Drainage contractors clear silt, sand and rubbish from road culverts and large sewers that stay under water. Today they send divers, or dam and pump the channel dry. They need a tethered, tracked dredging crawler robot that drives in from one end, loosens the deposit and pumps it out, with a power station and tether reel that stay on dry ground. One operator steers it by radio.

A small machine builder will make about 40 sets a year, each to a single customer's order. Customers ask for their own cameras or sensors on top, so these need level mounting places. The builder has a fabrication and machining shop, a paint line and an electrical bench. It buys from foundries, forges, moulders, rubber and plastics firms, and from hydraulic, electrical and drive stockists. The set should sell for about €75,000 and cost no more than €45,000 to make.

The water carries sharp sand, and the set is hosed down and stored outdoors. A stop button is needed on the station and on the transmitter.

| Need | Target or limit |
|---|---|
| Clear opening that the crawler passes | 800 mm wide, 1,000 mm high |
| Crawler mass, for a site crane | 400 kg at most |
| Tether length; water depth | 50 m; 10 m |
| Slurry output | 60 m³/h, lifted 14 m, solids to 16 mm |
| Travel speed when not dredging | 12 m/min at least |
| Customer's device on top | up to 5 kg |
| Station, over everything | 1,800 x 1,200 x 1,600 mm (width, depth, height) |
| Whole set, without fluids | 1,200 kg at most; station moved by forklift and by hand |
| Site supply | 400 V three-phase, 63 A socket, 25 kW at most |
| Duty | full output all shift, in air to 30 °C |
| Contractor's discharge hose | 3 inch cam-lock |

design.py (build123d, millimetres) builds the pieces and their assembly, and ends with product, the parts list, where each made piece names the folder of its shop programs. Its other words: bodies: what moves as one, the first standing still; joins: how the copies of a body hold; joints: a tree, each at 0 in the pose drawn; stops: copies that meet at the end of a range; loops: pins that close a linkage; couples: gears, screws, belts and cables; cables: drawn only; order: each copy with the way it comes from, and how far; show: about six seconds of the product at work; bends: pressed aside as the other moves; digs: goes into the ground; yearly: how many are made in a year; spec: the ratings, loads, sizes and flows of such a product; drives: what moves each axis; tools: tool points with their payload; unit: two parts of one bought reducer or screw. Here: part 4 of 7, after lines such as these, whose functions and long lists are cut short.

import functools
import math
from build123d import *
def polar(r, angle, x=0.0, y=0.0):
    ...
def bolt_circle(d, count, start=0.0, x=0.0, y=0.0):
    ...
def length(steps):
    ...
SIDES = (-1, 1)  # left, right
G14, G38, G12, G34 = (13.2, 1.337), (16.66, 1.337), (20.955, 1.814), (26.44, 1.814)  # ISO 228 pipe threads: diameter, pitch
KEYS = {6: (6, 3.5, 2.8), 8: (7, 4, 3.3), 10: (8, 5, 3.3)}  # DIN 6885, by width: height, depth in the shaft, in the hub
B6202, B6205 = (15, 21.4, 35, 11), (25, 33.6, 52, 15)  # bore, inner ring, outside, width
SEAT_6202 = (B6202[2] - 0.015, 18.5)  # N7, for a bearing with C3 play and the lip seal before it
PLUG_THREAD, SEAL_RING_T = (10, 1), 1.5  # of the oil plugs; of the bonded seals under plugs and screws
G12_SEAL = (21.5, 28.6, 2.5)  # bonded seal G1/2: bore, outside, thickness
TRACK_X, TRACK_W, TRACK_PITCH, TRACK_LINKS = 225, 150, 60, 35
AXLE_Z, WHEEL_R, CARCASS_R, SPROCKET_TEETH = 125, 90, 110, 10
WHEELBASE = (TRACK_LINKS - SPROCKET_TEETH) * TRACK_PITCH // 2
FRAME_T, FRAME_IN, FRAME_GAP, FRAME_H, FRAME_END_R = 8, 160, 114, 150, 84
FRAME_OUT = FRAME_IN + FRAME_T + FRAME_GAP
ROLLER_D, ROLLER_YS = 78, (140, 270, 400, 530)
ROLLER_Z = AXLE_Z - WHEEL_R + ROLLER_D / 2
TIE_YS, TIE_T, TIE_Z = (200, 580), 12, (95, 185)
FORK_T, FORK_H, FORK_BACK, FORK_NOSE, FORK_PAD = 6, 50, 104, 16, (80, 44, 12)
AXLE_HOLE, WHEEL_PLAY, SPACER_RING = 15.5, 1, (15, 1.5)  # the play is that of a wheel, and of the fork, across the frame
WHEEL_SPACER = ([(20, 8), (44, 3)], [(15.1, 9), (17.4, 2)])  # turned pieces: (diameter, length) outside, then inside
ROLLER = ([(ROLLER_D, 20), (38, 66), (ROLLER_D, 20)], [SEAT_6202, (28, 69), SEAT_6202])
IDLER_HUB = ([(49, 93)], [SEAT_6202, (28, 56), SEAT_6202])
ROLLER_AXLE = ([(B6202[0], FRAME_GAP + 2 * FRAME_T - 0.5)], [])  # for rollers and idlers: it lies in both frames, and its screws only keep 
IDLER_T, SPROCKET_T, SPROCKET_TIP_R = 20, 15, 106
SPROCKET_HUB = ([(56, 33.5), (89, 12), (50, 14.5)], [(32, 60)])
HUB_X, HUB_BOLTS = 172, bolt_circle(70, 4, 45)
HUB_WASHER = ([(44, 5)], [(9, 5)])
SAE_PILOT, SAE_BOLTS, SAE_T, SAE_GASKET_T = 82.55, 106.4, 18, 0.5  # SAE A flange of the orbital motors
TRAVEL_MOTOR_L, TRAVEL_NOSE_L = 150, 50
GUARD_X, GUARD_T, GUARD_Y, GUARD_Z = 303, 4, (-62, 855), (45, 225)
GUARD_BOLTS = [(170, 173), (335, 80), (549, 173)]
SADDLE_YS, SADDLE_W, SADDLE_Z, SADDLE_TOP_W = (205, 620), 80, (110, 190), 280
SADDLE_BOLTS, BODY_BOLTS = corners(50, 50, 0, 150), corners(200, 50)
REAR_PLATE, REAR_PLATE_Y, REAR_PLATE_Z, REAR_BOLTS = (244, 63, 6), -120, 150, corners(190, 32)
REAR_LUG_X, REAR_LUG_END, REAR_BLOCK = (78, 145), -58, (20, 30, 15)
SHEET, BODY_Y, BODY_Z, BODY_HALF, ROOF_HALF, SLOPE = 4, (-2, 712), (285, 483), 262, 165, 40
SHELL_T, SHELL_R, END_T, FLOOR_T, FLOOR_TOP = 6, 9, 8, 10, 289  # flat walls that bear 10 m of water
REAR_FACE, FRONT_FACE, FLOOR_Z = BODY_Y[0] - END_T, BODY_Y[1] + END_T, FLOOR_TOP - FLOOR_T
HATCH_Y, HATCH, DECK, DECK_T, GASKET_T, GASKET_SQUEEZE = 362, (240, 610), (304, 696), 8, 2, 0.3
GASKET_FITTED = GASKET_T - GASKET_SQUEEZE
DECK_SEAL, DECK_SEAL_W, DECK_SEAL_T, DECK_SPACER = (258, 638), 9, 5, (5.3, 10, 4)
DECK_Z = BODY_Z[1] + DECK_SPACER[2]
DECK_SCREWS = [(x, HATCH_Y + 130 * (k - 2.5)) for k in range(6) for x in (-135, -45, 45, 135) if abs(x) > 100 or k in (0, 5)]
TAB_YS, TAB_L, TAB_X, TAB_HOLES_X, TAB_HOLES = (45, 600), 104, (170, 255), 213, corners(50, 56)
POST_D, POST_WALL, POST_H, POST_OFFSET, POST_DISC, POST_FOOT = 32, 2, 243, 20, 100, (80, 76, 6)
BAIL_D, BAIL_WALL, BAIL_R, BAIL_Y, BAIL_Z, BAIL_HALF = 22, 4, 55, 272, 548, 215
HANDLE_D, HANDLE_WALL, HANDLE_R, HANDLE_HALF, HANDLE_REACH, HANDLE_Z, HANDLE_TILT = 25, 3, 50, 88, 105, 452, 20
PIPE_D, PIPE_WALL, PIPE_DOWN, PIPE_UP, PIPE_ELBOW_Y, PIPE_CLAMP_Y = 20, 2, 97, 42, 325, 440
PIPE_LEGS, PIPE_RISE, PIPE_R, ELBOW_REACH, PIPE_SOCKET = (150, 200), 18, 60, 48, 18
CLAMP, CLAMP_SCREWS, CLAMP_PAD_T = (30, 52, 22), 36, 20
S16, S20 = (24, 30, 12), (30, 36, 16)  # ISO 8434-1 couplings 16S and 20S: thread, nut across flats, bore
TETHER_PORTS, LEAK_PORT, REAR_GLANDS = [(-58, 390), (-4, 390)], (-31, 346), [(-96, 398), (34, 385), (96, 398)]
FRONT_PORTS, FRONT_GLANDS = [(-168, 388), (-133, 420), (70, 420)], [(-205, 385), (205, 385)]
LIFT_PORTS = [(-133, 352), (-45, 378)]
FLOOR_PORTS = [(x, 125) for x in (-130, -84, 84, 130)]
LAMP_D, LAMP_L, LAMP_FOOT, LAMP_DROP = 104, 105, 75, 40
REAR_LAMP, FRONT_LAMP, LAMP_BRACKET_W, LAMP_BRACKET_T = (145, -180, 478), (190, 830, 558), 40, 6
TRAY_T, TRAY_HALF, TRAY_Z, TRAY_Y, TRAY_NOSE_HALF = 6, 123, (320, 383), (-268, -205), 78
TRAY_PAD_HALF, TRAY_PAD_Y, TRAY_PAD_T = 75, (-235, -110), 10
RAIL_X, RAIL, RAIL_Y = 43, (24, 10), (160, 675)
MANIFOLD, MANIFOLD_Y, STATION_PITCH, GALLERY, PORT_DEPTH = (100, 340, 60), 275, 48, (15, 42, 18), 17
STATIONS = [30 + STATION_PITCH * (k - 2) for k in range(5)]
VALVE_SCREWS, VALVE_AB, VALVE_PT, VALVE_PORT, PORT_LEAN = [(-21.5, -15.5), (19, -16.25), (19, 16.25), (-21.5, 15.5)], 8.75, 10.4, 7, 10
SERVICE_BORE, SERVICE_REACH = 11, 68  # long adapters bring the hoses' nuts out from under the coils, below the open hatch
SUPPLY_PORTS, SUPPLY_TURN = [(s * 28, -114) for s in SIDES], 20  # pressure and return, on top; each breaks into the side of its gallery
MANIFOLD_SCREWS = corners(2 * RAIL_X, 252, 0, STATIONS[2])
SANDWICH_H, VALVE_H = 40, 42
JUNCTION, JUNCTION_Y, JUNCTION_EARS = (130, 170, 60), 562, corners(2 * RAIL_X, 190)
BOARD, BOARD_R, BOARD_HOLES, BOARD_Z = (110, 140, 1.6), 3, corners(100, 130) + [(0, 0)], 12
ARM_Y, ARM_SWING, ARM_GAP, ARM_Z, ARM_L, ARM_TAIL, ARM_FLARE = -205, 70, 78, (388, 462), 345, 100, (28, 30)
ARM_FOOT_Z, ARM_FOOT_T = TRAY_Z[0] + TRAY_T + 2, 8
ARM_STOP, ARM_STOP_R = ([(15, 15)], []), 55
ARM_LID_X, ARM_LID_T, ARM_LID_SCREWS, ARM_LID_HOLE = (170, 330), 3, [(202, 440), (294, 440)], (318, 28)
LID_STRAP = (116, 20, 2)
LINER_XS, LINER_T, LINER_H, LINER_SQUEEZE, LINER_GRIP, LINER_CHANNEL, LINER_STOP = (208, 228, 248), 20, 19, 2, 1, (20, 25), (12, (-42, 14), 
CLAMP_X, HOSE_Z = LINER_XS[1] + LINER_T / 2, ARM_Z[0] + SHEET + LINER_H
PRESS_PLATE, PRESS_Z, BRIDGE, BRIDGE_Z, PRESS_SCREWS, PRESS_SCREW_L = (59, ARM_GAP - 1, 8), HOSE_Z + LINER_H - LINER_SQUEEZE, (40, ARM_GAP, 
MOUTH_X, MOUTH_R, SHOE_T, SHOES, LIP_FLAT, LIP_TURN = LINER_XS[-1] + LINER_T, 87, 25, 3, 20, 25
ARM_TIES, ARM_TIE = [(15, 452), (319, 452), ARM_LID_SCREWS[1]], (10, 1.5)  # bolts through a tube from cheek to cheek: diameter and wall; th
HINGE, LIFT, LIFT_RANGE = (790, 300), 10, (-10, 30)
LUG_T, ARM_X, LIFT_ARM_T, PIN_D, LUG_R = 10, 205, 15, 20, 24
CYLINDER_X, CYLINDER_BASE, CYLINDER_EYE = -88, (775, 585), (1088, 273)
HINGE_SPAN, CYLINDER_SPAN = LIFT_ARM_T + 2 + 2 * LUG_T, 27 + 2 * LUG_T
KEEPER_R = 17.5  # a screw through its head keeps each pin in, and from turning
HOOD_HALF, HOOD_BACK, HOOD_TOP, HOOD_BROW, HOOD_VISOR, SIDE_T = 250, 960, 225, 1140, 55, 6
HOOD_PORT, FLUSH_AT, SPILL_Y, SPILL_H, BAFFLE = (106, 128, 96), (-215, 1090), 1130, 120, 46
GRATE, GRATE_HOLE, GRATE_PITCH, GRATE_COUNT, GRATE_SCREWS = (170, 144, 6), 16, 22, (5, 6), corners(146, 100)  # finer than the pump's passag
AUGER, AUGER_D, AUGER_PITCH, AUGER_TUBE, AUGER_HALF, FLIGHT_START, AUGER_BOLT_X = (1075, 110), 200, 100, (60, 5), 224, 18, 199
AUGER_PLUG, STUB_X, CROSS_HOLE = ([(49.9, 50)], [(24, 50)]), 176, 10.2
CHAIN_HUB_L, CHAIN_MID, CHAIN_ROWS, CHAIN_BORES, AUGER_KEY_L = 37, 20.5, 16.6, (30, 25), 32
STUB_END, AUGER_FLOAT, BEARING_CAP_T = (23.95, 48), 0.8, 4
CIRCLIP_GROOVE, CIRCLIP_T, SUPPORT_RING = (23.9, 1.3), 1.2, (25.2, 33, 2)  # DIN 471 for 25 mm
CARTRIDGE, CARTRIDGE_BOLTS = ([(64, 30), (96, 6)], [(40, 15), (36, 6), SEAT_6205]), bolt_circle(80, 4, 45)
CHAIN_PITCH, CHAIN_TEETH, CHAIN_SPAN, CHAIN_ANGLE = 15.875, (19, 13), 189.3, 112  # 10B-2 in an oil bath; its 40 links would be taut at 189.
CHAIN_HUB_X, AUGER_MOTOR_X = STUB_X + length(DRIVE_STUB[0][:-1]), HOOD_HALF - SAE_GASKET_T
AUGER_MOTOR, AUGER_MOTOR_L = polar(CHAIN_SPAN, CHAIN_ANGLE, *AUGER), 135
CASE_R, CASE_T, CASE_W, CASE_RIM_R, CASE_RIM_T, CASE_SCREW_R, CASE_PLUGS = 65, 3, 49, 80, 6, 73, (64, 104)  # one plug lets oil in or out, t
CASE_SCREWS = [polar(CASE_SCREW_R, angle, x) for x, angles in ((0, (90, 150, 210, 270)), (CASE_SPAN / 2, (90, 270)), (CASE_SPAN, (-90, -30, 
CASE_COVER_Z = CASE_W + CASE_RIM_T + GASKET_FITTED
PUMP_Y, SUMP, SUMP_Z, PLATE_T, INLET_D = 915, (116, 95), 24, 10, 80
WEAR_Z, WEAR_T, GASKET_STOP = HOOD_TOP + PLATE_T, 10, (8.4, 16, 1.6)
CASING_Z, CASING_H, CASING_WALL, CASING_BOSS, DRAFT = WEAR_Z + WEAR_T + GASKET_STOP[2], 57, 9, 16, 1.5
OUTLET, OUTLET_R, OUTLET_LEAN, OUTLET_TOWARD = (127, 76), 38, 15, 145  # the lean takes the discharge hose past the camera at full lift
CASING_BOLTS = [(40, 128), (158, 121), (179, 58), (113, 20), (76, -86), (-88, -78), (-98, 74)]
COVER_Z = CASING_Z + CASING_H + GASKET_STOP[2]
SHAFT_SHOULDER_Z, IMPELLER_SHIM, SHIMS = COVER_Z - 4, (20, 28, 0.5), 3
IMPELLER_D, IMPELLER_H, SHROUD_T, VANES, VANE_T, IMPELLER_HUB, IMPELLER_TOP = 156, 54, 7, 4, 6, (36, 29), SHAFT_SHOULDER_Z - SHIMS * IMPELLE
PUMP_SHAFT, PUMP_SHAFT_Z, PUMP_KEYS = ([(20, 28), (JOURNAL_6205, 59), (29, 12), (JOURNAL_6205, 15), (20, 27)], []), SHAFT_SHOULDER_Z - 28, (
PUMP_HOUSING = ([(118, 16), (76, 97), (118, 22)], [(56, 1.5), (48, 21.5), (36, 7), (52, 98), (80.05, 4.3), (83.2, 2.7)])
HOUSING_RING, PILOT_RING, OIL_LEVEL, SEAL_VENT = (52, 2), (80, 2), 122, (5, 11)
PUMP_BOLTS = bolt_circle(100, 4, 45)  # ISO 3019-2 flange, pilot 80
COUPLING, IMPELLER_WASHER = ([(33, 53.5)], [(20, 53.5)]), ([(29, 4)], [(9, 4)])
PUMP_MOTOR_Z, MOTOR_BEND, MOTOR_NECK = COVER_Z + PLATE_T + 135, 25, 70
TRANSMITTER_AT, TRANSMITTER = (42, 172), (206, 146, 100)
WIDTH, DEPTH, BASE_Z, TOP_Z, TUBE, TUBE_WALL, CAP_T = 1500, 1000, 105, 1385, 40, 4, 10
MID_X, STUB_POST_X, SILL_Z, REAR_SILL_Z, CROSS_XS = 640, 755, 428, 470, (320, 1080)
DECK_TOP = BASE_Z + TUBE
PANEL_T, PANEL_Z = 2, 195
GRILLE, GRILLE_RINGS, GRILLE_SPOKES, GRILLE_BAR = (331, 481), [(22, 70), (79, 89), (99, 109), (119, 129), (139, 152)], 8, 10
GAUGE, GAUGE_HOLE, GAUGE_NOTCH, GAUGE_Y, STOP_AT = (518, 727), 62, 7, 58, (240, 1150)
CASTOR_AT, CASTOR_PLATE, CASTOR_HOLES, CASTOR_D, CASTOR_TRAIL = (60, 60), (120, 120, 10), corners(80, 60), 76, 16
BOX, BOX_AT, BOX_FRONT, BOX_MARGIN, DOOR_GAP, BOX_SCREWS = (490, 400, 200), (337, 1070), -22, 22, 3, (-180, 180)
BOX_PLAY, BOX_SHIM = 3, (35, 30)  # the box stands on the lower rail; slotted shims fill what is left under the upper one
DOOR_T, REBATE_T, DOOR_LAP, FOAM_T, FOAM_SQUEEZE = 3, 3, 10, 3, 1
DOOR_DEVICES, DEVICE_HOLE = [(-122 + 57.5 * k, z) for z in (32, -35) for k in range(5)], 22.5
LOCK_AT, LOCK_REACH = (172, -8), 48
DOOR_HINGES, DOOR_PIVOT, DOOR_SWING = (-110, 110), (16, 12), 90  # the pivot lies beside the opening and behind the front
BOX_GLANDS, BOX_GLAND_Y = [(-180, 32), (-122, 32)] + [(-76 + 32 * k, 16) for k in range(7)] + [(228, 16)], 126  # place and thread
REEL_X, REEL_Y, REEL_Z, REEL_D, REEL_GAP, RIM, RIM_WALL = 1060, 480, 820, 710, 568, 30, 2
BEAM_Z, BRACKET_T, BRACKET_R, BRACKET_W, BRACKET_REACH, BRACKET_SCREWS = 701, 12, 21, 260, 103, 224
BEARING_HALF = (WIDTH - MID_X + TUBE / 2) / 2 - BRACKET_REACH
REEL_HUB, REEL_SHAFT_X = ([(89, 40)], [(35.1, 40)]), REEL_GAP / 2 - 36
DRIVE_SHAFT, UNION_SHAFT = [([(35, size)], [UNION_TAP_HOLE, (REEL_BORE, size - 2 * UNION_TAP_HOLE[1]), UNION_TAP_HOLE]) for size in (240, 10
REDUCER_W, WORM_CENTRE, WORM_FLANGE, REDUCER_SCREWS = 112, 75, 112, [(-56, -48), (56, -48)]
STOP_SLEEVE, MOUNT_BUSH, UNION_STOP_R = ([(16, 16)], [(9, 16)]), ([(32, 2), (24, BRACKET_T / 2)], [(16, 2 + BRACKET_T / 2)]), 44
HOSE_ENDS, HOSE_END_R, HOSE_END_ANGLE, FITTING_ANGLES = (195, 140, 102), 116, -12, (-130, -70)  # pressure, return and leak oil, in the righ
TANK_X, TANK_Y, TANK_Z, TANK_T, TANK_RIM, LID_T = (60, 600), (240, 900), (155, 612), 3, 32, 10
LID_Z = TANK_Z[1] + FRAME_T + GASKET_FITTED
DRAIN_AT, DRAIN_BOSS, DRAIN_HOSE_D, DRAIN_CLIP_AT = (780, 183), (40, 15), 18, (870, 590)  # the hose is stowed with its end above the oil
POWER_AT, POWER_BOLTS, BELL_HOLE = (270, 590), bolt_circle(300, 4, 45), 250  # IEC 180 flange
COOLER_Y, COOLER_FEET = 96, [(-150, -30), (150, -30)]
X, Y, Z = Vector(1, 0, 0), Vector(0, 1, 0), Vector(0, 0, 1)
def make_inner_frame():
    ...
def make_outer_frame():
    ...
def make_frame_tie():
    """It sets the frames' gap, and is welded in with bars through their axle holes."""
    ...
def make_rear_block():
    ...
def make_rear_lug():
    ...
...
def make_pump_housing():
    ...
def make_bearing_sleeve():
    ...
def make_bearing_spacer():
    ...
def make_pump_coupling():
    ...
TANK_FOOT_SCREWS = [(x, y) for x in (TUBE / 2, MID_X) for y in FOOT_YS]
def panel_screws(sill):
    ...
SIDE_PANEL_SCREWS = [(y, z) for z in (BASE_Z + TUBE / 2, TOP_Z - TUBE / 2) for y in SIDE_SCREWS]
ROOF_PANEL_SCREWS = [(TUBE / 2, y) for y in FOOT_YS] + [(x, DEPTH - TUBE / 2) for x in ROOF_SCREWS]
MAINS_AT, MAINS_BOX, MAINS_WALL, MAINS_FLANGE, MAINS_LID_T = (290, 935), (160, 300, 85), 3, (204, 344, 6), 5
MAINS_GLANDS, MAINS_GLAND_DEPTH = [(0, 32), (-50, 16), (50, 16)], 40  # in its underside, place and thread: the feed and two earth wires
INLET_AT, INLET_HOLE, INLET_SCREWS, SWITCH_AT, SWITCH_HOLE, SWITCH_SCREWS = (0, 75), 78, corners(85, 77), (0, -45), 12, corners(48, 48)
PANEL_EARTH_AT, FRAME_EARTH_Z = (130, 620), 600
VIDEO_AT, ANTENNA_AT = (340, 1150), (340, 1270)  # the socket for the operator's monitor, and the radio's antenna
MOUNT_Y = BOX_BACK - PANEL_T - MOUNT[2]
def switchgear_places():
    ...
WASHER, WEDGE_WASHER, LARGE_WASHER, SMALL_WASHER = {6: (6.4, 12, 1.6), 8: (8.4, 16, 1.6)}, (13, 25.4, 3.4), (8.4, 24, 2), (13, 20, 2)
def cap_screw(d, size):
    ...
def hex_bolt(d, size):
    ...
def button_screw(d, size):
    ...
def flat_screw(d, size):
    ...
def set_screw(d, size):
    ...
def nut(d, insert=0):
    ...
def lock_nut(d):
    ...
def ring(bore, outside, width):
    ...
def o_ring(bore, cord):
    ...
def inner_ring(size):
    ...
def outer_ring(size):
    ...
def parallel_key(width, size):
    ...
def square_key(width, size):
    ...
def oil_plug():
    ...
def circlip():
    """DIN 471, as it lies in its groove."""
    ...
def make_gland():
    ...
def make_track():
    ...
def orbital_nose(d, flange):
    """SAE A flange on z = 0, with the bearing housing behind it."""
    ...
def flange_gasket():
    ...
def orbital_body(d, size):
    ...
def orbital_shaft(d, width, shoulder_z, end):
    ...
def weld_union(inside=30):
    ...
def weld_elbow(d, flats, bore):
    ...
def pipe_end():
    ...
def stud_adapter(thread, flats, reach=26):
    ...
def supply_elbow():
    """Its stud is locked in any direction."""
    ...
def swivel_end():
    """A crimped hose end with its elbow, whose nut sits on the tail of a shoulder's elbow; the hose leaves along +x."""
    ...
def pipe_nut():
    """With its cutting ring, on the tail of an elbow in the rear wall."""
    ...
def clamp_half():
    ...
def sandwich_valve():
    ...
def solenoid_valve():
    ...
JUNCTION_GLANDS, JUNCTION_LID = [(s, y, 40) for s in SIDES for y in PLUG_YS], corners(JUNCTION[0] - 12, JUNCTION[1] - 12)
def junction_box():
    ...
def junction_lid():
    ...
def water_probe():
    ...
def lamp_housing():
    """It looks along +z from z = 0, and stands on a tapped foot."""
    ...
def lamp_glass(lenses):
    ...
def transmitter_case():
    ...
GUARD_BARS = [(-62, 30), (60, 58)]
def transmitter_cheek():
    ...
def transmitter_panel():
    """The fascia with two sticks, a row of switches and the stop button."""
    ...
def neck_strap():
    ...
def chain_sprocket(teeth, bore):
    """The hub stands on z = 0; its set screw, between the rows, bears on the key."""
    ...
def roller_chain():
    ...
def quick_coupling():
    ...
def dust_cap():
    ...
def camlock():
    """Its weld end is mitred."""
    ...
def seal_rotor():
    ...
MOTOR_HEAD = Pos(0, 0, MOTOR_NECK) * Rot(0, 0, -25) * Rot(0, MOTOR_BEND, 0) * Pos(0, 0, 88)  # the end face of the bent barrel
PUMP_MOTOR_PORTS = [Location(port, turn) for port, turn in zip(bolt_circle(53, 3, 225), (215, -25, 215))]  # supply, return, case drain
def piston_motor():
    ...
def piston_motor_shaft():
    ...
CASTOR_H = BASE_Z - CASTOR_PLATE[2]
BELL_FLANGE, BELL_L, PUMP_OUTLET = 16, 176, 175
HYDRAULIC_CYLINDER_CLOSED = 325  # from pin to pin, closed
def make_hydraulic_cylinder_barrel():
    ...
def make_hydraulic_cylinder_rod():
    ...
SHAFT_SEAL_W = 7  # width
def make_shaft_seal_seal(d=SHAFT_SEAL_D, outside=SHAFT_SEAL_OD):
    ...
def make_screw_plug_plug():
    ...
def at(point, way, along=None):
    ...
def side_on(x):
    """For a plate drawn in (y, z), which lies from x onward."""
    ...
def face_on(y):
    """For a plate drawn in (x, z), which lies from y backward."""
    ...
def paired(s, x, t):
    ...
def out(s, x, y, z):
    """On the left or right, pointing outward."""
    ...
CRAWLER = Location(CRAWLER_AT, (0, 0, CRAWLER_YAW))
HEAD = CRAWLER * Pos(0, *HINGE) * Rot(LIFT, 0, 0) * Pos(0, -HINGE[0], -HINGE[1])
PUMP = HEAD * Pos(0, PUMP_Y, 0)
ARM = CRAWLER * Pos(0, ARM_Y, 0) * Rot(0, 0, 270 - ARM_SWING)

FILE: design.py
ARM_TIE_ENDS = [[ARM * at((x, s * (ARM_GAP / 2 + SHEET + lid), z), Y * s) for (x, z), lid in zip(ARM_TIES, (0, ARM_LID_T, ARM_LID_T + LID_STRAP[2]))] for s in SIDES]
ROD_EYE = (CRAWLER.inverse() * HEAD * Pos(CYLINDER_X, *CYLINDER_EYE)).position
CYLINDER_LINE = ROD_EYE - Vector(CYLINDER_X, *CYLINDER_BASE)
CYLINDER = CRAWLER * at((CYLINDER_X, *CYLINDER_BASE), X.cross(CYLINDER_LINE), CYLINDER_LINE)
CYLINDER_PORTS = [CYLINDER * Pos(x, 0, 35) for x in (46, 224)]
ROD_OUT = CYLINDER_LINE.length - HYDRAULIC_CYLINDER_CLOSED
WHEELS = [(s, y, z) for s in SIDES for y, z in [(y, ROLLER_Z) for y in ROLLER_YS] + [(WHEELBASE, AXLE_Z)]]  # four rollers and the idler of each side
WHEEL_ENDS = [(CRAWLER * at((s * TRACK_X, y, z), X * e, Y), length((IDLER_HUB if z == AXLE_Z else ROLLER)[0]) / 2) for s, y, z in WHEELS for e in SIDES]
SPACERS = [place * Pos(0, 0, half - SEAT_6202[1] + B6202[3]) for place, half in WHEEL_ENDS]
SPROCKETS = [CRAWLER * out(s, HUB_X, 0, AXLE_Z) for s in SIDES]
TRAVEL_MOTORS = [CRAWLER * out(s, FRAME_IN, 0, AXLE_Z) for s in SIDES]
SPROCKET_SEAT = length(SPROCKET_HUB[0][:2])
TENSION_Y = WHEELBASE - FORK_BACK - FORK_PAD[2] - 90
BODY_SCREWS = [(x, y + v) for y in SADDLE_YS for x, v in BODY_BOLTS]
VALVE_BLOCK = CRAWLER * Pos(0, MANIFOLD_Y, FLOOR_TOP + RAIL[1])
JUNCTION_BOX = CRAWLER * Pos(0, JUNCTION_Y, FLOOR_TOP + RAIL[1])
PORT_Z, GALLERY_Z = MANIFOLD[2] - PORT_DEPTH, MANIFOLD[2] - GALLERY[1]
GALLERY_ENDS = [VALVE_BLOCK * at((s * GALLERY[0], e * MANIFOLD[1] / 2, GALLERY_Z), Y * e) for e in SIDES for s in SIDES]
SUPPLY = [VALVE_BLOCK * Pos(x, y, MANIFOLD[2]) * Rot(0, 0, 270 - SUPPLY_TURN) for x, y in SUPPLY_PORTS]
POST = CRAWLER * Pos(TAB_HOLES_X, TAB_YS[1], BODY_Z[1])
CLAMPS = [CRAWLER * shoulder(s, PIPE_DOWN, PIPE_CLAMP_Y).location for s in SIDES]
PIPE_ELBOWS = [CRAWLER * shoulder(s, PIPE_DOWN, PIPE_ELBOW_Y).location for s in SIDES]
SWIVEL_ENDS = [place * at(Z * -30, -Z, -X) for place in PIPE_ELBOWS]
PIPES = [CRAWLER * at(shoulder(s, PIPE_DOWN, PIPE_ELBOW_Y).from_local_coords((ELBOW_REACH - PIPE_SOCKET, 0, PIPE_UP)), X, Y) for s in SIDES]
PIPE_ENDS = [place * at(PIPE_LINE[2], Vector(PIPE_LINE[2]) - Vector(PIPE_LINE[1])) for place in PIPES]
LAMPS = [CRAWLER * at((s * x, y, z), Y * e, -X * e) for (x, y, z), e in ((REAR_LAMP, -1), (FRONT_LAMP, 1)) for s in SIDES]
ELBOWS = PIPE_ELBOWS + [CRAWLER * at((x, REAR_FACE, z), -Y, Z) for x, z in TETHER_PORTS] + [CRAWLER * at((x, FRONT_FACE, z), Y, Z) for x, z in FRONT_PORTS]
UNIONS = [CRAWLER * Pos(x, y, FLOOR_TOP) for x, y in FLOOR_PORTS] + [CRAWLER * at((x, FRONT_FACE, z), Y) for x, z in LIFT_PORTS] + [CRAWLER * at((LEAK_PORT[0], REAR_FACE, LEAK_PORT[1]), -Y)]
NOZZLE = HEAD * Pos(*FLUSH_AT, HOOD_TOP)
GLANDS = ([CRAWLER * at((x, REAR_FACE, z), -Y) for x, z in REAR_GLANDS] + [CRAWLER * at((x, FRONT_FACE, z), Y) for x, z in FRONT_GLANDS]
          + [JUNCTION_BOX * out(s, JUNCTION[0] / 2, y, z) for s, y, z in JUNCTION_GLANDS])
RADIO = CRAWLER * Pos(*TRANSMITTER_AT, DECK_Z + DECK_T)
AUGER_ENDS = [HEAD * out(s, 0, *AUGER) for s in SIDES]
CARTRIDGE_X = HOOD_HALF + SIDE_T - CARTRIDGE[0][0][1]
CARTRIDGES = [place * Pos(0, 0, CARTRIDGE_X + gasket) for place, gasket in zip(AUGER_ENDS, (GASKET_FITTED, 0))]
AUGER_BEARINGS = [place * Pos(0, 0, length(CARTRIDGE[1][:2]) + play) for place, play in zip(CARTRIDGES, (0, AUGER_FLOAT))]
BEARING_CAPS = [place * Pos(0, 0, CARTRIDGE_X + length(CARTRIDGE[0]) + gasket) for place, gasket in zip(AUGER_ENDS, (GASKET_FITTED, 2 * AUGER_FLOAT))]
INTAKE = HEAD * Pos(0, 0, HOOD_PORT[2]) * face_on(HOOD_BACK + SHEET + GRATE[2])
AUGER_DRIVE = HEAD * at((-AUGER_MOTOR_X, *AUGER_MOTOR), -X, Z)
CHAIN_WHEELS = [AUGER_ENDS[0] * Pos(0, 0, CHAIN_HUB_X), AUGER_DRIVE * Pos(0, 0, CHAIN_HUB_X - AUGER_MOTOR_X)]
CASE = HEAD * at((-HOOD_HALF - SIDE_T, *AUGER), -X, (0, *polar(1, CHAIN_ANGLE)))
FLUSH_COUPLING = HEAD * at((-HOOD_HALF - SIDE_T - 14, AUGER_MOTOR[0] - 87, AUGER_MOTOR[1] - 12), Z, Y)
PUMP_BEARING_ZS = [PUMP_SHAFT_Z + length(PUMP_SHAFT[0][:2]) - B6205[3], PUMP_SHAFT_Z + length(PUMP_SHAFT[0][:3])]
HOUSING, PUMP_MOTOR = PUMP * Pos(0, 0, COVER_Z + PLATE_T), PUMP * Pos(0, 0, PUMP_MOTOR_Z)
CASING_JOINTS = [PUMP * Pos(0, 0, z) for z in (WEAR_Z + WEAR_T, CASING_Z + CASING_H)]
HOSE_ELBOWS = [PUMP_MOTOR * MOTOR_HEAD * port for port in PUMP_MOTOR_PORTS]
HINGE_PINS = [CRAWLER * at((s * (ARM_X - HINGE_SPAN / 2 - 5), *HINGE), X * s, -Y) for s in SIDES]
CYLINDER_PINS = [place * at((CYLINDER_X + CYLINDER_SPAN / 2 + 5, *eye), -X, way) for place, eye, way in ((CRAWLER, CYLINDER_BASE, -Y), (HEAD, CYLINDER_EYE, -Z))]

REEL = Pos(REEL_X, REEL_Y, REEL_Z)
REEL_ENDS = [REEL * out(s, 0, 0, 0) for s in SIDES]
BRACKETS = [REEL * Pos(s * BEARING_HALF, 0, 0) * Rot(0, 0, 90 - 90 * s) for s in SIDES]
REEL_BEARINGS = [REEL * at((s * BEARING_HALF, 0, 0), -X * s, Y) for s in SIDES]
REDUCER = REEL * Pos(-BEARING_HALF - BRACKET_T - MOUNT_BUSH[0][0][1], 0, 0)
MOUNTS = [REDUCER * at((0, y, z), X) for y, z in REDUCER_SCREWS]
REEL_MOTOR = REDUCER * at((-REDUCER_W / 2, -WORM_FLANGE, WORM_CENTRE), Y, -X)
RETURN_UNION = REEL_ENDS[0] * Pos(0, 0, REEL_SHAFT_X + length(DRIVE_SHAFT[0])) * Rot(0, 0, 180)
PRESSURE_UNION = REEL_ENDS[1] * Pos(0, 0, REEL_SHAFT_X + length(UNION_SHAFT[0]))
UNION_STOPS, SLEEVE_END = [REDUCER * out(-1, REDUCER_W, -UNION_STOP_R, 0), BRACKETS[1] * out(1, BRACKET_T, UNION_STOP_R, 0)], Pos(0, 0, length(STOP_SLEEVE[0]))
BEAM_BOLTS = [(x, REEL_Y + s * BRACKET_SCREWS / 2) for x in (MID_X, WIDTH - TUBE / 2) for s in SIDES]
POST_PLACES = [(x, y) for y in (TUBE / 2, DEPTH - TUBE / 2) for x in (TUBE / 2, WIDTH - TUBE / 2)]
CASTOR_PLACES = [Pos(x, y, CASTOR_H) for y in (CASTOR_AT[1], DEPTH - CASTOR_AT[1]) for x in (CASTOR_AT[0], WIDTH - CASTOR_AT[0])]
CASTORS = [place * Rot(0, 0, turn) for place, turn in zip(CASTOR_PLACES, (0, -90, 0, -90))]
LID = Pos(0, 0, LID_Z + LID_T)
POWER = LID * Pos(*POWER_AT, BELL_FLANGE)
COOLER = Pos(GRILLE[0], COOLER_Y, GRILLE[1])
CONTROL = Pos(BOX_AT[0], 0, BOX_AT[1])
DOOR_FACE, MOUNT_FACE = CONTROL * face_on(BOX_FRONT), CONTROL * face_on(MOUNT_Y)
DEVICES = [DOOR_FACE * Pos(x, z) for x, z in DOOR_DEVICES] + [at((-PANEL_T, *STOP_AT), -X, -Y)]
MAINS, VIDEO, ANTENNA = [at((-PANEL_T, *place), -X, -Y) for place in (MAINS_AT, VIDEO_AT, ANTENNA_AT)]
MAINS_FACE, UNDER_LID = MAINS * Pos(0, 0, MAINS_FLANGE[2] + MAINS_LID_T), Pos(0, 0, -MAINS_LID_T)
INLET, SWITCH = MAINS_FACE * Pos(*INLET_AT), MAINS_FACE * Pos(*SWITCH_AT)
MAINS_ENTRIES = [MAINS * at((x, -MAINS_BOX[1] / 2, -MAINS_GLAND_DEPTH), -Y, Z) for x, _ in MAINS_GLANDS]
BEHIND, GAUGE_SEAT = Pos(0, 0, -PANEL_T), at((GAUGE[0], GAUGE_Y, GAUGE[1]), -Y)
GEAR_PLACES = [MOUNT_FACE * Pos(x, z) for _, x, z, _ in switchgear_places()]
FLIP = Rot(180, 0, 0)
BLOCKS = [place * Pos(0, 0, -t) * FLIP for place, t in zip(DEVICES, [DOOR_T] * 10 + [PANEL_T])]
LOCK = DOOR_FACE * Pos(*LOCK_AT)
HINGES = [CONTROL * Pos(BOX_MARGIN - BOX[0] / 2 - DOOR_PIVOT[0], BOX_FRONT + DOOR_PIVOT[1], z) for z in DOOR_HINGES]
ENTRIES = [CONTROL * at((x, BOX_GLAND_Y, -BOX[1] / 2), -Z, Y) for x, _ in BOX_GLANDS]
ENTRY_NUTS, MAINS_ENTRY_NUTS = [[place * Pos(0, 0, -wall) * FLIP for place in places] for places, wall in ((ENTRIES, PANEL_T), (MAINS_ENTRIES, MAINS_WALL))]
CLIPS = [CONTROL * at((-193, BOX_FRONT + DOOR_T, -68), Y, X), CONTROL * Pos(-151, 70, PANEL_T - BOX[1] / 2)]  # on the door, and in the box
EARTHS = [CONTROL * at((-193, BOX_FRONT + DOOR_T, 20), Y, -Z), CONTROL * at((-215, 60, PANEL_T - BOX[1] / 2), Z, Y),
          at((0, *PANEL_EARTH_AT), X, Z), at((TUBE / 2, TUBE, FRAME_EARTH_Z), Y, Z)]  # door, box, left panel, frame
PANEL_RIVETS = ([at((x, 0, z), -Y) for x, z in panel_screws(SILL_Z)] + [at((x, DEPTH, z), Y) for x, z in panel_screws(REAR_SILL_Z)]
                + [at((x, y, z), X * s) for s, x in zip(SIDES, (0, WIDTH)) for y, z in SIDE_PANEL_SCREWS] + [Pos(x, y, TOP_Z) for x, y in ROOF_PANEL_SCREWS])
BOX_SEATS = [CONTROL * at((x, TUBE / 2, s * BOX[1] / 2), -Z * s, Y) for s in SIDES for x in BOX_SCREWS]
BOX_RIVETS = BOX_SEATS[:2] + [place * Pos(0, 0, -BOX_PLAY) for place in BOX_SEATS[2:]]
TANK_RIVETS = [Pos(x, y, DECK_TOP) for x, y in TANK_FOOT_SCREWS]
REEL_FITTINGS = [place * Pos(0, 0, REEL_SHAFT_X) * Rot(0, 0, s * angle) * FLIP for s, place, angle in zip(SIDES, REEL_ENDS, FITTING_ANGLES)]
DRAIN, DRAIN_CLIP = [at((TANK_X[0], *place), -X, Y) for place in (DRAIN_AT, DRAIN_CLIP_AT)]
COCK = DRAIN * Pos(0, 0, DRAIN_BOSS[1] + G12_SEAL[2])


def along_x(x, y, z):
    """A frame tube that runs toward +x, with its -y wall to the front."""
    return at((x, y, z), X, -Z)


def along_y(x, z):
    """A frame tube that runs toward +y, with its -y wall on top."""
    return at((x, TUBE, z), Y, X)


def many(part, places):
    return [place * part for place in places]


if __name__ == "__main__":
    assembly = Compound(children=[
        # Undercarriage
        *many(make_inner_frame(), [CRAWLER * paired(s, FRAME_IN, FRAME_T) for s in SIDES]),  # Inner frame
        *many(make_outer_frame(), [CRAWLER * paired(s, FRAME_OUT, FRAME_T) for s in SIDES]),  # Outer frame
        *many(make_frame_tie(), [CRAWLER * Pos(s * TRACK_X, 0) * face_on(y + TIE_T) for s in SIDES for y in TIE_YS]),  # Frame tie
        *many(make_rear_block(), [CRAWLER * out(s, REAR_LUG_X[1], REAR_LUG_END - REAR_BLOCK[0] / 2, AXLE_Z + 10) for s in SIDES]),  # Rear block
        *many(make_rear_lug(), [CRAWLER * Pos(0, REAR_PLATE_Y, REAR_PLATE_Z) * Rot(0, 90 - 90 * s, 0) for s in SIDES]),  # Rear lug
        CRAWLER * Pos(0, 0, REAR_PLATE_Z) * face_on(REAR_PLATE_Y) * make_rear_plate(),  # Rear plate-1
        *many(cap_screw(10, 25), [CRAWLER * at((x, REAR_PLATE_Y - REAR_PLATE[2], REAR_PLATE_Z + z), -Y) for x, z in REAR_BOLTS]),  # Rear plate screw
        *many(lock_nut(10), [CRAWLER * at((x, REAR_PLATE_Y + REAR_PLATE[2], REAR_PLATE_Z + z), Y) for x, z in REAR_BOLTS]),  # Rear plate nut
        *many(make_saddle_web(), [CRAWLER * face_on(y + FRAME_T / 2) for y in SADDLE_YS]),  # Saddle web
        *many(make_saddle_end(), [CRAWLER * Pos(0, y) * paired(s, FRAME_IN - FRAME_T, FRAME_T) for y in SADDLE_YS for s in SIDES]),  # Saddle end
        *many(make_saddle_top(), [CRAWLER * Pos(0, y, FLOOR_Z - FRAME_T) for y in SADDLE_YS]),  # Saddle top
        *many(cap_screw(8, 16), [CRAWLER * at((s * (FRAME_IN - FRAME_T), y + u, z), -X * s) for s in SIDES for y in SADDLE_YS for u, z in SADDLE_BOLTS]),  # Saddle screw
        *many(orbital_nose(102, 114), TRAVEL_MOTORS),  # Travel motor nose
        *many(orbital_body(100, TRAVEL_MOTOR_L), TRAVEL_MOTORS),  # Travel motor body
        *many(orbital_shaft(32, 10, HUB_X - FRAME_IN, 70), TRAVEL_MOTORS),  # Travel motor shaft
        *many(cap_screw(12, 45), [place * Pos(x, y, FRAME_T) for place in TRAVEL_MOTORS for x, y in bolt_circle(SAE_BOLTS, 2, 90)]),  # Travel motor screw
        *many(lock_nut(12), [place * at((x, y, -SAE_T), -Z, X) for place in TRAVEL_MOTORS for x, y in bolt_circle(SAE_BOLTS, 2, 90)]),  # Motor nut
        *many(make_sprocket_hub(), SPROCKETS),  # Sprocket hub
        *many(make_drive_sprocket(), [place * Pos(0, 0, SPROCKET_SEAT) for place in SPROCKETS]),  # Drive sprocket
        *many(cap_screw(8, 25), [place * Pos(x, y, SPROCKET_SEAT + SPROCKET_T) for place in SPROCKETS for x, y in HUB_BOLTS]),  # Sprocket screw
        *many(make_hub_washer(), [place * Pos(0, 0, length(SPROCKET_HUB[0])) for place in SPROCKETS]),  # Hub washer
        *many(cap_screw(8, 25), [place * Pos(0, 0, length(SPROCKET_HUB[0] + HUB_WASHER[0])) for place in SPROCKETS]),  # Hub screw
        *many(make_road_roller(), [place * Pos(0, 0, -half) for k, (place, half) in enumerate(WHEEL_ENDS[1::2]) if k % 5 < 4]),  # Road roller
        *many(make_roller_axle(), [place * Pos(0, 0, -length(ROLLER_AXLE[0]) / 2) for place, _ in WHEEL_ENDS[1::2]]),  # Roller axle
        *many(make_idler_hub(), [place * Pos(0, 0, -half) for place, half in WHEEL_ENDS[9::10]]),  # Idler hub
        *many(make_idler_disc(), [place * Pos(0, 0, -IDLER_T / 2) for place, _ in WHEEL_ENDS[9::10]]),  # Idler disc
        *many(outer_ring(B6202), [place * Pos(0, 0, half - SEAT_6202[1]) for place, half in WHEEL_ENDS]),  # Wheel bearing outer ring
        *many(inner_ring(B6202), [place * Pos(0, 0, half - SEAT_6202[1]) for place, half in WHEEL_ENDS]),  # Wheel bearing inner ring

        *many(make_shaft_seal_seal(WHEEL_SPACER[0][0][0], B6202[2]), [place * Pos(0, 0, half - SHAFT_SEAL_W) for place, half in WHEEL_ENDS]),  # Wheel seal
        *many(make_wheel_spacer(), SPACERS),  # Wheel spacer
        *many(o_ring(*SPACER_RING), [place * Pos(0, 0, WHEEL_SPACER[1][0][1] + SPACER_RING[1] / 2) for place in SPACERS]),  # Spacer ring
        *many(ring(*LARGE_WASHER), [place * Pos(0, 0, FRAME_GAP / 2 + FRAME_T) for place, _ in WHEEL_ENDS]),  # Axle washer
        *many(cap_screw(8, 20), [place * Pos(0, 0, FRAME_GAP / 2 + FRAME_T + LARGE_WASHER[2]) for place, _ in WHEEL_ENDS]),  # Axle screw
        *many(make_idler_fork(), [CRAWLER * Pos(s * TRACK_X, WHEELBASE, AXLE_Z) for s in SIDES]),  # Idler fork
        *many(make_fork_pad(), [CRAWLER * Pos(s * TRACK_X, 0, AXLE_Z) * face_on(WHEELBASE - FORK_BACK) for s in SIDES]),  # Fork pad
        *many(hex_bolt(12, 90), [CRAWLER * at((s * TRACK_X, TENSION_Y, AXLE_Z), -Y) for s in SIDES]),  # Tension bolt
        *many(nut(12), [CRAWLER * at((s * TRACK_X, TIE_YS[1], AXLE_Z), -Y) for s in SIDES]),  # Tension nut
        *many(make_track(), [CRAWLER * out(1, s * TRACK_X, 0, AXLE_Z) for s in SIDES]),  # Track
        *many(make_guard_spacer(), [CRAWLER * out(s, FRAME_OUT + FRAME_T, y, z) for s in SIDES for y, z in GUARD_BOLTS]),  # Guard spacer
        *many(make_track_guard(), [CRAWLER * paired(s, GUARD_X, GUARD_T) for s in SIDES]),  # Track guard
        *many(hex_bolt(8, 25), [CRAWLER * out(s, GUARD_X + GUARD_T, y, z) for s in SIDES for y, z in GUARD_BOLTS]),  # Guard bolt
        # Body
        CRAWLER * Pos(0, 0, FLOOR_Z) * make_body_floor(),  # Body floor-1
        CRAWLER * make_body_shell(),  # Body shell-1
        CRAWLER * face_on(BODY_Y[0]) * make_rear_wall(),  # Rear wall-1
        CRAWLER * face_on(FRONT_FACE) * make_front_wall(),  # Front wall-1
        *many(make_floor_rail(), [CRAWLER * Pos(s * RAIL_X, 0, FLOOR_TOP) for s in SIDES]),  # Floor rail
        *many(make_floor_boss(), [CRAWLER * Pos(x, y, FLOOR_TOP) for x, y in BODY_SCREWS]),  # Floor boss
        *many(cap_screw(10, 30), [CRAWLER * at((x, y, FLOOR_Z - FRAME_T), -Z) for x, y in BODY_SCREWS]),  # Body screw
        *many(make_deck_boss(), [CRAWLER * at((x, y, BODY_Z[1] - SHELL_T), -Z) for x, y in DECK_SCREWS]),  # Deck boss
        *many(make_shoulder_tab(), [CRAWLER * Pos(0, y, BODY_Z[1]) * Rot(0, 0, 90 - 90 * s) for y in TAB_YS for s in SIDES]),  # Shoulder tab
        CRAWLER * Pos(0, 0, BAIL_Z) * face_on(BAIL_Y) * make_lifting_bail(),  # Lifting bail-1
        CRAWLER * Pos(0, REAR_FACE - HANDLE_D / 2 * math.sin(math.radians(HANDLE_TILT)), HANDLE_Z) * Rot(180 - HANDLE_TILT, 0, 0) * make_tow_handle(),  # Tow handle-1
        CRAWLER * make_tether_tray(),  # Tether tray-1
        CRAWLER * Pos(0, 0, TRAY_Z[0] - TRAY_PAD_T) * make_tray_pad(),  # Tray pad-1
        *many(make_hinge_lug(), [CRAWLER * side_on(s * ARM_X + e * (HINGE_SPAN - LUG_T) / 2 - LUG_T / 2) for s in SIDES for e in SIDES]),  # Hinge lug
        *many(make_cylinder_lug(), [CRAWLER * side_on(CYLINDER_X + e * (CYLINDER_SPAN - LUG_T) / 2 - LUG_T / 2) for e in SIDES]),  # Cylinder lug
        *many(make_rear_lamp_bracket(), [CRAWLER * at((s * REAR_LAMP[0], REAR_FACE, REAR_LAMP[2] - LAMP_DROP), Z, -Y) for s in SIDES]),  # Rear lamp bracket
        *many(make_front_lamp_bracket(), [CRAWLER * at((s * FRONT_LAMP[0], FRONT_FACE, FRONT_LAMP[2] - LAMP_DROP), Z, Y) for s in SIDES]),  # Front lamp bracket
        *many(make_clamp_pad(), CLAMPS),  # Clamp pad
        *many(weld_elbow(*S20), ELBOWS[:4]),  # Weld elbow
        *many(weld_elbow(*S16), ELBOWS[4:]),  # Front elbow
        *many(swivel_end(), SWIVEL_ENDS),  # Swivel end
        *many(pipe_nut(), [place * at(Z * -30, -Z, -X) for place in ELBOWS[2:4]]),  # Pipe nut
        *many(weld_union(), UNIONS),  # Weld union
        *many(make_gland(), GLANDS),  # Gland
        *many(make_oil_pipe(), PIPES),  # Oil pipe
        *many(pipe_end(), PIPE_ENDS),  # Pipe end
        *many(clamp_half(), [place * Pos(0, 0, PIPE_UP) * turn for place in CLAMPS for turn in (FLIP, Location())]),  # Pipe clamp
        *many(cap_screw(6, 60), [place * Pos(x, y, PIPE_UP + CLAMP[2]) for place in CLAMPS for x, y in bolt_circle(CLAMP_SCREWS, 2, 90)]),  # Clamp screw
        *many(lamp_housing(), LAMPS[:3]),  # Lamp housing
        *many(lamp_glass([(0, 0, 17)] + [(x, y, 17) for x, y in bolt_circle(46, 6, 30)]), LAMPS[:3]),  # Lamp glass
        LAMPS[3] * lamp_housing(),  # Camera housing-1
        LAMPS[3] * lamp_glass([(0, 0, 30)] + [(x, y, 9) for x, y in bolt_circle(56, 8)]),  # Camera glass-1
        *many(hex_bolt(8, 16), [place * at((0, -LAMP_DROP - LAMP_BRACKET_T, -LAMP_FOOT), -Y) for place in LAMPS]),  # Lamp bolt
        POST * make_post_foot(),  # Post foot-1
        POST * Pos(POST_OFFSET, 0, POST_FOOT[2]) * make_post_tube(),  # Post tube-1
        POST * Pos(POST_OFFSET, 0, POST_FOOT[2] + POST_H) * make_post_disc(),  # Post disc-1
        *many(hex_bolt(6, 20), [POST * Pos(x, y, POST_FOOT[2]) for x, y in TAB_HOLES]),  # Post bolt
        *many(lock_nut(6), [POST * at((x, y, -SHEET), -Z) for x, y in TAB_HOLES]),  # Post nut
        CRAWLER * Pos(0, 0, BODY_Z[1]) * make_deck_gasket(),  # Deck gasket-1
        *many(ring(*DECK_SPACER), [CRAWLER * Pos(x, y, BODY_Z[1]) for x, y in DECK_SCREWS]),  # Deck spacer
        CRAWLER * Pos(0, 0, DECK_Z) * make_deck_cover(),  # Deck cover-1
        *many(flat_screw(5, 25), [CRAWLER * Pos(x, y, DECK_Z + DECK_T) for x, y in DECK_SCREWS]),  # Deck screw
        # Valves and electrics in the body
        VALVE_BLOCK * make_valve_manifold(),  # Valve manifold-1
        *many(ring(*WASHER[6]), [VALVE_BLOCK * Pos(x, y, MANIFOLD[2]) for x, y in MANIFOLD_SCREWS]),  # Manifold washer
        *many(cap_screw(6, 70), [VALVE_BLOCK * Pos(x, y, MANIFOLD[2] + WASHER[6][2]) for x, y in MANIFOLD_SCREWS]),  # Manifold screw
        *many(sandwich_valve(), [VALVE_BLOCK * Pos(0, y, MANIFOLD[2]) for y in STATIONS[:3]]),  # Lock valve
        VALVE_BLOCK * Pos(0, STATIONS[3], MANIFOLD[2]) * sandwich_valve(),  # Relief valve-1
        VALVE_BLOCK * Pos(0, STATIONS[4], MANIFOLD[2]) * sandwich_valve(),  # Flow regulator-1
        *many(solenoid_valve(), [VALVE_BLOCK * Pos(0, y, MANIFOLD[2] + SANDWICH_H) for y in STATIONS[:4]]),  # Solenoid valve
        VALVE_BLOCK * Pos(0, STATIONS[4], MANIFOLD[2] + SANDWICH_H) * solenoid_valve(),  # Pump valve-1
        *many(cap_screw(5, 90), [VALVE_BLOCK * Pos(x, y + v, MANIFOLD[2] + SANDWICH_H + VALVE_H) for y in STATIONS for x, v in VALVE_SCREWS]),  # Valve screw
        *many(stud_adapter(G38, 22, SERVICE_REACH), [VALVE_BLOCK * out(s, MANIFOLD[0] / 2, y, PORT_Z) for s in SIDES for y in STATIONS]),  # Service adapter
        *many(supply_elbow(), SUPPLY),  # Supply adapter
        *many(ring(*G12_SEAL), GALLERY_ENDS),  # Gallery seal
        *many(make_screw_plug_plug(), [place * Pos(0, 0, G12_SEAL[2]) for place in GALLERY_ENDS]),  # Gallery plug
        JUNCTION_BOX * junction_box(),  # Junction box-1
        JUNCTION_BOX * Pos(0, 0, JUNCTION[2]) * junction_lid(),  # Junction lid-1
        *many(cap_screw(6, 12), [JUNCTION_BOX * Pos(x, y, 4) for x, y in JUNCTION_EARS]),  # Junction screw
        *many(cap_screw(4, 12), [JUNCTION_BOX * Pos(x, y, JUNCTION[2] + 4) for x, y in JUNCTION_LID]),  # Junction lid screw
        JUNCTION_BOX * Pos(0, 0, BOARD_Z) * make_driver_board(),  # Driver board-1
        *many(cap_screw(3, 8), [JUNCTION_BOX * Pos(x, y, BOARD_Z + BOARD[2]) for x, y in BOARD_HOLES]),  # Board screw
        CRAWLER * Pos(-100, 490, FLOOR_TOP) * water_probe(),  # Water probe-1
        # Tether arm
        ARM * Pos(0, 0, ARM_FOOT_Z) * make_arm_foot(),  # Arm foot-1
        ARM * make_near_cheek(),  # Near cheek-1
        ARM * make_far_cheek(),  # Far cheek-1
        ARM * Pos(0, 0, ARM_Z[0]) * make_arm_floor(),  # Arm floor-1
        ARM * make_arm_lid(),  # Arm lid-1
        *many(make_lid_strap(), [ARM * face_on(s * (ARM_GAP / 2 + SHEET + ARM_LID_T + LID_STRAP[2] / 2) + LID_STRAP[2] / 2) for s in SIDES]),  # Lid strap
        *many(make_hose_liner(), [ARM * Pos(0, 0, HOSE_Z) * Rot(turn, 0, 0) * side_on(x) for turn in (0, 180) for x in LINER_XS]),  # Hose liner
        ARM * Pos(CLAMP_X, 0, PRESS_Z) * make_press_plate(),  # Press plate-1
        ARM * Pos(CLAMP_X, 0, BRIDGE_Z) * make_clamp_bridge(),  # Clamp bridge-1
        *many(set_screw(10, PRESS_SCREW_L), [ARM * Pos(CLAMP_X + x, y, PRESS_Z + PRESS_PLATE[2] + PRESS_SCREW_L) for x, y in PRESS_SCREWS]),  # Press screw
        *many(make_mouth_shoe(), [ARM * face_on(SHOE_T * (k + 1 - SHOES / 2)) for k in range(SHOES)]),  # Mouth shoe
        ARM * make_mouth_lip(),  # Mouth lip-1
        *many(make_liner_stop(), [ARM * at((x, s * ARM_GAP / 2, z), -Y * s, Z) for s in SIDES for x, z in ARM_LID_SCREWS[:1]]),  # Liner stop
        *many(cap_screw(6, 16), [ARM * at((x, s * (ARM_GAP / 2 + SHEET + ARM_LID_T + LID_STRAP[2]), z), Y * s) for s in SIDES for x, z in ARM_LID_SCREWS[:1]]),  # Arm lid screw
        *many(make_arm_tie(), [ARM * at((x, -ARM_GAP / 2, z), Y) for x, z in ARM_TIES]),  # Arm tie
        *many(cap_screw(6, 100), ARM_TIE_ENDS[1][:2]),  # Arm tie screw
        ARM_TIE_ENDS[1][2] * cap_screw(6, 110),  # Strap screw-1
        *many(lock_nut(6), ARM_TIE_ENDS[0]),  # Arm tie nut
        ARM * at((-ARM_STOP_R, 0, ARM_FOOT_Z + ARM_FOOT_T), -Z) * make_arm_stop(),  # Arm stop-1
        ARM * Pos(0, 0, TRAY_Z[0] + TRAY_T) * make_thrust_washer(),  # Thrust washer-1
        ARM * Pos(0, 0, TRAY_Z[0] + TRAY_T) * make_arm_pin(),  # Arm pin-1
        ARM * at((0, 0, TRAY_Z[0] - TRAY_PAD_T), -Z) * hex_bolt(10, 30),  # Arm pin bolt-1
        # Transmitter
        RADIO * transmitter_case(),  # Transmitter case-1
        RADIO * Pos(0, 0, TRANSMITTER[2]) * transmitter_panel(),  # Transmitter panel-1
        *many(transmitter_cheek(), [RADIO * Pos(s * (TRANSMITTER[0] / 2 - 8), 0, TRANSMITTER[2]) for s in SIDES]),  # Transmitter cheek
        *many(ring(12, 17, TRANSMITTER[0] - 30), [RADIO * at((15 - TRANSMITTER[0] / 2, y, TRANSMITTER[2] + z), X) for y, z in GUARD_BARS]),  # Transmitter bar
        CRAWLER * neck_strap(),  # Neck strap-1
        # Head
        HEAD * make_hood(),  # Hood-1
        HEAD * paired(-1, HOOD_HALF, SIDE_T) * make_drive_side(),  # Drive side-1
        HEAD * paired(1, HOOD_HALF, SIDE_T) * make_idle_side(),  # Idle side-1
        *many(make_lift_arm(), [HEAD * side_on(s * ARM_X - LIFT_ARM_T / 2) for s in SIDES]),  # Lift arm
        *many(make_arm_bush(), [HEAD * out(s, ARM_X - LIFT_ARM_T / 2, *HINGE) for s in SIDES]),  # Arm bush
        *many(make_rod_lug(), [HEAD * side_on(CYLINDER_X + e * (CYLINDER_SPAN - LUG_T) / 2 - LUG_T / 2) for e in SIDES]),  # Rod lug
        HEAD * Pos(0, 0, HOOD_TOP) * face_on(SPILL_Y + SHEET) * make_spill_plate(),  # Spill plate-1
        HEAD * at((0, HOOD_BACK + SHEET + BAFFLE / 2, HOOD_TOP - SHEET - BAFFLE / 2), Y - Z, X) * make_hood_baffle(),  # Hood baffle-1
        HEAD * Pos(0, 0, SUMP_Z) * make_suction_box(),  # Suction box-1
        HEAD * Pos(0, 0, SUMP_Z - SHEET) * make_suction_floor(),  # Suction floor-1
        INTAKE * make_intake_grate(),  # Intake grate-1
        *many(cap_screw(6, 10), [INTAKE * Pos(x, z, GRATE[2] + SHEET) for x, z in GRATE_SCREWS]),  # Grate screw
        NOZZLE * weld_union(8),  # Flush nozzle-1
        FLUSH_COUPLING * quick_coupling(),  # Flush coupling-1
        FLUSH_COUPLING * dust_cap(),  # Dust cap-1
        *many(make_hinge_pin(), HINGE_PINS),  # Hinge pin
        *many(make_cylinder_pin(), CYLINDER_PINS),  # Cylinder pin
        *many(cap_screw(6, 12), [place * at(X * KEEPER_R, -Z) for place in CYLINDER_PINS + HINGE_PINS]),  # Keeper screw
        CYLINDER * make_hydraulic_cylinder_barrel(),  # Cylinder barrel-1
        *many(stud_adapter(G14, 19), CYLINDER_PORTS),  # Cylinder adapter
        CYLINDER * Pos(ROD_OUT, 0, 0) * make_hydraulic_cylinder_rod(),  # Cylinder rod-1
        # Auger: its underside sweeps backward, so right-hand flights on the left and left-hand ones on the right feed the middle
        AUGER_ENDS[1] * make_auger_tube(),  # Auger tube-1
        *many(make_auger_plug(), [place * Pos(0, 0, AUGER_HALF - length(AUGER_PLUG[0])) for place in AUGER_ENDS]),  # Auger plug
        *many(make_left_flight(), [AUGER_ENDS[1] * Pos(0, 0, FLIGHT_START + k * AUGER_PITCH / 2) * Rot(0, 0, 180 * k) for k in range(4)]),  # Left flight
        *many(make_right_flight(), [AUGER_ENDS[0] * Pos(0, 0, FLIGHT_START + k * AUGER_PITCH / 2) * Rot(0, 0, 180 * k) for k in range(4)]),  # Right flight
        AUGER_ENDS[0] * Pos(0, 0, STUB_X) * make_drive_stub(),  # Drive stub-1
        AUGER_BEARINGS[0] * Pos(0, 0, -SUPPORT_RING[2]) * make_support_ring(),  # Support ring-1
        AUGER_BEARINGS[0] * Pos(0, 0, -SUPPORT_RING[2] - CIRCLIP_T) * circlip(),  # Stub circlip-1
        AUGER_ENDS[1] * Pos(0, 0, STUB_X) * make_idle_stub(),  # Idle stub-1
        *many(cap_screw(10, 75), [place * at((AUGER_TUBE[0] / 2, 0, AUGER_BOLT_X), X) for place in AUGER_ENDS]),  # Auger bolt
        *many(lock_nut(10), [place * at((-AUGER_TUBE[0] / 2, 0, AUGER_BOLT_X), -X) for place in AUGER_ENDS]),  # Auger nut
        *many(make_bearing_cartridge(), CARTRIDGES),  # Bearing cartridge
        *many(make_cartridge_gasket(), [AUGER_ENDS[0] * Pos(0, 0, HOOD_HALF + SIDE_T), CARTRIDGES[1] * Pos(0, 0, length(CARTRIDGE[0]))]),  # Cartridge gasket
        BEARING_CAPS[0] * make_bearing_retainer(),  # Bearing retainer-1
        BEARING_CAPS[1] * make_bearing_cap(),  # Bearing cap-1
        *many(make_shaft_seal_seal(), [place * Pos(0, 0, CARTRIDGE[1][0][1] - SHAFT_SEAL_W) * turn for place in CARTRIDGES for turn in (Location(), FLIP)]),  # Auger seal
        *many(outer_ring(B6205), AUGER_BEARINGS + [PUMP * Pos(0, 0, z) for z in PUMP_BEARING_ZS]),  # Shaft bearing outer ring
        *many(inner_ring(B6205), AUGER_BEARINGS + [PUMP * Pos(0, 0, z) for z in PUMP_BEARING_ZS]),  # Shaft bearing inner ring
        *many(button_screw(6, 20), [place * Pos(x, y, BEARING_CAP_T) for place in BEARING_CAPS for x, y in CARTRIDGE_BOLTS]),  # Cartridge screw
        AUGER_DRIVE * orbital_nose(94, 126),  # Auger motor nose-1
        AUGER_DRIVE * orbital_body(92, AUGER_MOTOR_L),  # Auger motor body-1
        AUGER_DRIVE * orbital_shaft(25, 8, CHAIN_HUB_X - AUGER_MOTOR_X, CHAIN_HUB_X - AUGER_MOTOR_X + CHAIN_HUB_L),  # Auger motor shaft-1
        AUGER_DRIVE * flange_gasket(),  # Motor gasket-1
        *many(ring(*SMALL_WASHER), [AUGER_DRIVE * Pos(x, y, SAE_GASKET_T + SIDE_T) for x, y in bolt_circle(SAE_BOLTS, 2, 90)]),  # Motor washer
        *many(nut(12), [AUGER_DRIVE * at((x, y, -SAE_T), -Z, X) for x, y in bolt_circle(SAE_BOLTS, 2, 90)]),  # Sealing nut
        *many(cap_screw(12, 45), [AUGER_DRIVE * Pos(x, y, SAE_GASKET_T + SIDE_T + SMALL_WASHER[2]) for x, y in bolt_circle(SAE_BOLTS, 2, 90)]),  # Auger motor screw
        AUGER_ENDS[0] * at((CHAIN_BORES[0] / 2 - KEYS[8][1], 0, STUB_X + DRIVE_KEY_Z), X, Z) * square_key(8, AUGER_KEY_L),  # Auger key-1
        CHAIN_WHEELS[0] * chain_sprocket(CHAIN_TEETH[0], CHAIN_BORES[0]),  # Auger sprocket-1
        CHAIN_WHEELS[1] * chain_sprocket(CHAIN_TEETH[1], CHAIN_BORES[1]),  # Motor sprocket-1
        *many(set_screw(6, 6), [place * at((bore / 2 + 9, 0, CHAIN_MID), X) for place, bore in zip(CHAIN_WHEELS, CHAIN_BORES)]),  # Sprocket set screw
        CASE * Pos(0, 0, CHAIN_HUB_X + CHAIN_MID - HOOD_HALF - SIDE_T) * roller_chain(),  # Auger chain-1
        CASE * make_case_band(),  # Case band-1
        CASE * Pos(0, 0, CASE_W) * make_case_rim(),  # Case rim-1
        CASE * Pos(0, 0, CASE_W + CASE_RIM_T) * make_case_gasket(),  # Case gasket-1
        CASE * Pos(0, 0, CASE_COVER_Z) * make_case_cover(),  # Case cover-1
        *many(ring(10.7, 16, SEAL_RING_T), [CASE * Pos(r, 0, CASE_COVER_Z + SHEET) for r in CASE_PLUGS]),  # Plug seal
        *many(oil_plug(), [CASE * Pos(r, 0, CASE_COVER_Z + SHEET + SEAL_RING_T) for r in CASE_PLUGS]),  # Case plug
        *many(flat_screw(5, 12), [CASE * Pos(x, y, CASE_COVER_Z + SHEET) for x, y in CASE_SCREWS]),  # Case screw
        # Slurry pump
        PUMP * Pos(0, 0, HOOD_TOP) * make_pump_seat(),  # Pump seat-1
        PUMP * Pos(0, 0, CASING_Z) * make_pump_casing(),  # Pump casing-1
        PUMP * Pos(0, 0, WEAR_Z) * make_wear_plate(),  # Wear plate-1
        *many(make_casing_gasket(), CASING_JOINTS),  # Casing gasket
        *many(ring(*GASKET_STOP), [place * Pos(x, y) for place in CASING_JOINTS for x, y in CASING_BOLTS]),  # Gasket washer
        PUMP * Pos(0, 0, COVER_Z) * make_pump_cover(),  # Pump cover-1
        PUMP * Pos(*OUTLET, COVER_Z + PLATE_T) * camlock(),  # Discharge coupling-1
        *many(cap_screw(8, 90), [PUMP * Pos(x, y, COVER_Z + PLATE_T + WASHER[8][2]) for x, y in CASING_BOLTS]),  # Casing screw
        *many(ring(*WASHER[8]), [PUMP * Pos(x, y, COVER_Z + PLATE_T) for x, y in CASING_BOLTS]),  # Casing washer
        HOUSING * make_pump_housing(),  # Pump housing-1

        HOUSING * Pos(0, 0, PUMP_HOUSING[1][0][1] / 2) * o_ring(*HOUSING_RING),  # Housing ring-1
        PUMP_MOTOR * Pos(0, 0, -PUMP_HOUSING[1][-1][1] / 2) * o_ring(*PILOT_RING),  # Pilot ring-1
        HOUSING * at((0, PUMP_HOUSING[0][0][0] / 2 - 1, OIL_LEVEL), Y) * set_screw(PLUG_THREAD[0], 8),  # Housing plug-1
        *many(flat_screw(8, 25), [PUMP * at((x, y, COVER_Z), -Z) for x, y in PUMP_BOLTS]),  # Housing screw
        PUMP * Pos(0, 0, PUMP_SHAFT_Z) * make_pump_shaft(),  # Pump shaft-1
        *many(parallel_key(6, 20), [PUMP * at((10 - KEYS[6][1], 0, PUMP_SHAFT_Z + z), X, Z) for z in PUMP_KEYS]),  # Pump key
        *many(ring(*IMPELLER_SHIM), [PUMP * Pos(0, 0, SHAFT_SHOULDER_Z - (k + 1) * IMPELLER_SHIM[2]) for k in range(SHIMS)]),  # Impeller shim
        PUMP * Pos(0, 0, IMPELLER_TOP) * make_impeller(),  # Impeller-1
        PUMP * at((0, 0, IMPELLER_TOP - IMPELLER_HUB[1]), -Z) * make_impeller_washer(),  # Impeller washer-1
        PUMP * at((0, 0, IMPELLER_TOP - IMPELLER_HUB[1] - length(IMPELLER_WASHER[0])), -Z) * cap_screw(8, 20),  # Impeller screw-1
        PUMP * Pos(0, 0, SHAFT_SHOULDER_Z) * seal_rotor(),  # Face seal rotor-1
        PUMP * Pos(0, 0, SHAFT_SHOULDER_Z + 29) * ring(27, 42, 8),  # Face seal seat-1
        PUMP * Pos(0, 0, SHAFT_SHOULDER_Z + 29) * ring(42, 49.2, 8),  # Face seal cup-1
        PUMP * Pos(0, 0, PUMP_BEARING_ZS[0] + B6205[3]) * make_bearing_spacer(),  # Bearing spacer-1
        PUMP * Pos(0, 0, PUMP_BEARING_ZS[1] + B6205[3]) * make_bearing_sleeve(),  # Bearing sleeve-1
        PUMP * Pos(0, 0, PUMP_BEARING_ZS[1] + B6205[3]) * make_pump_coupling(),  # Pump coupling-1
        PUMP_MOTOR * piston_motor(),  # Pump motor-1
        PUMP_MOTOR * piston_motor_shaft(),  # Pump motor shaft-1
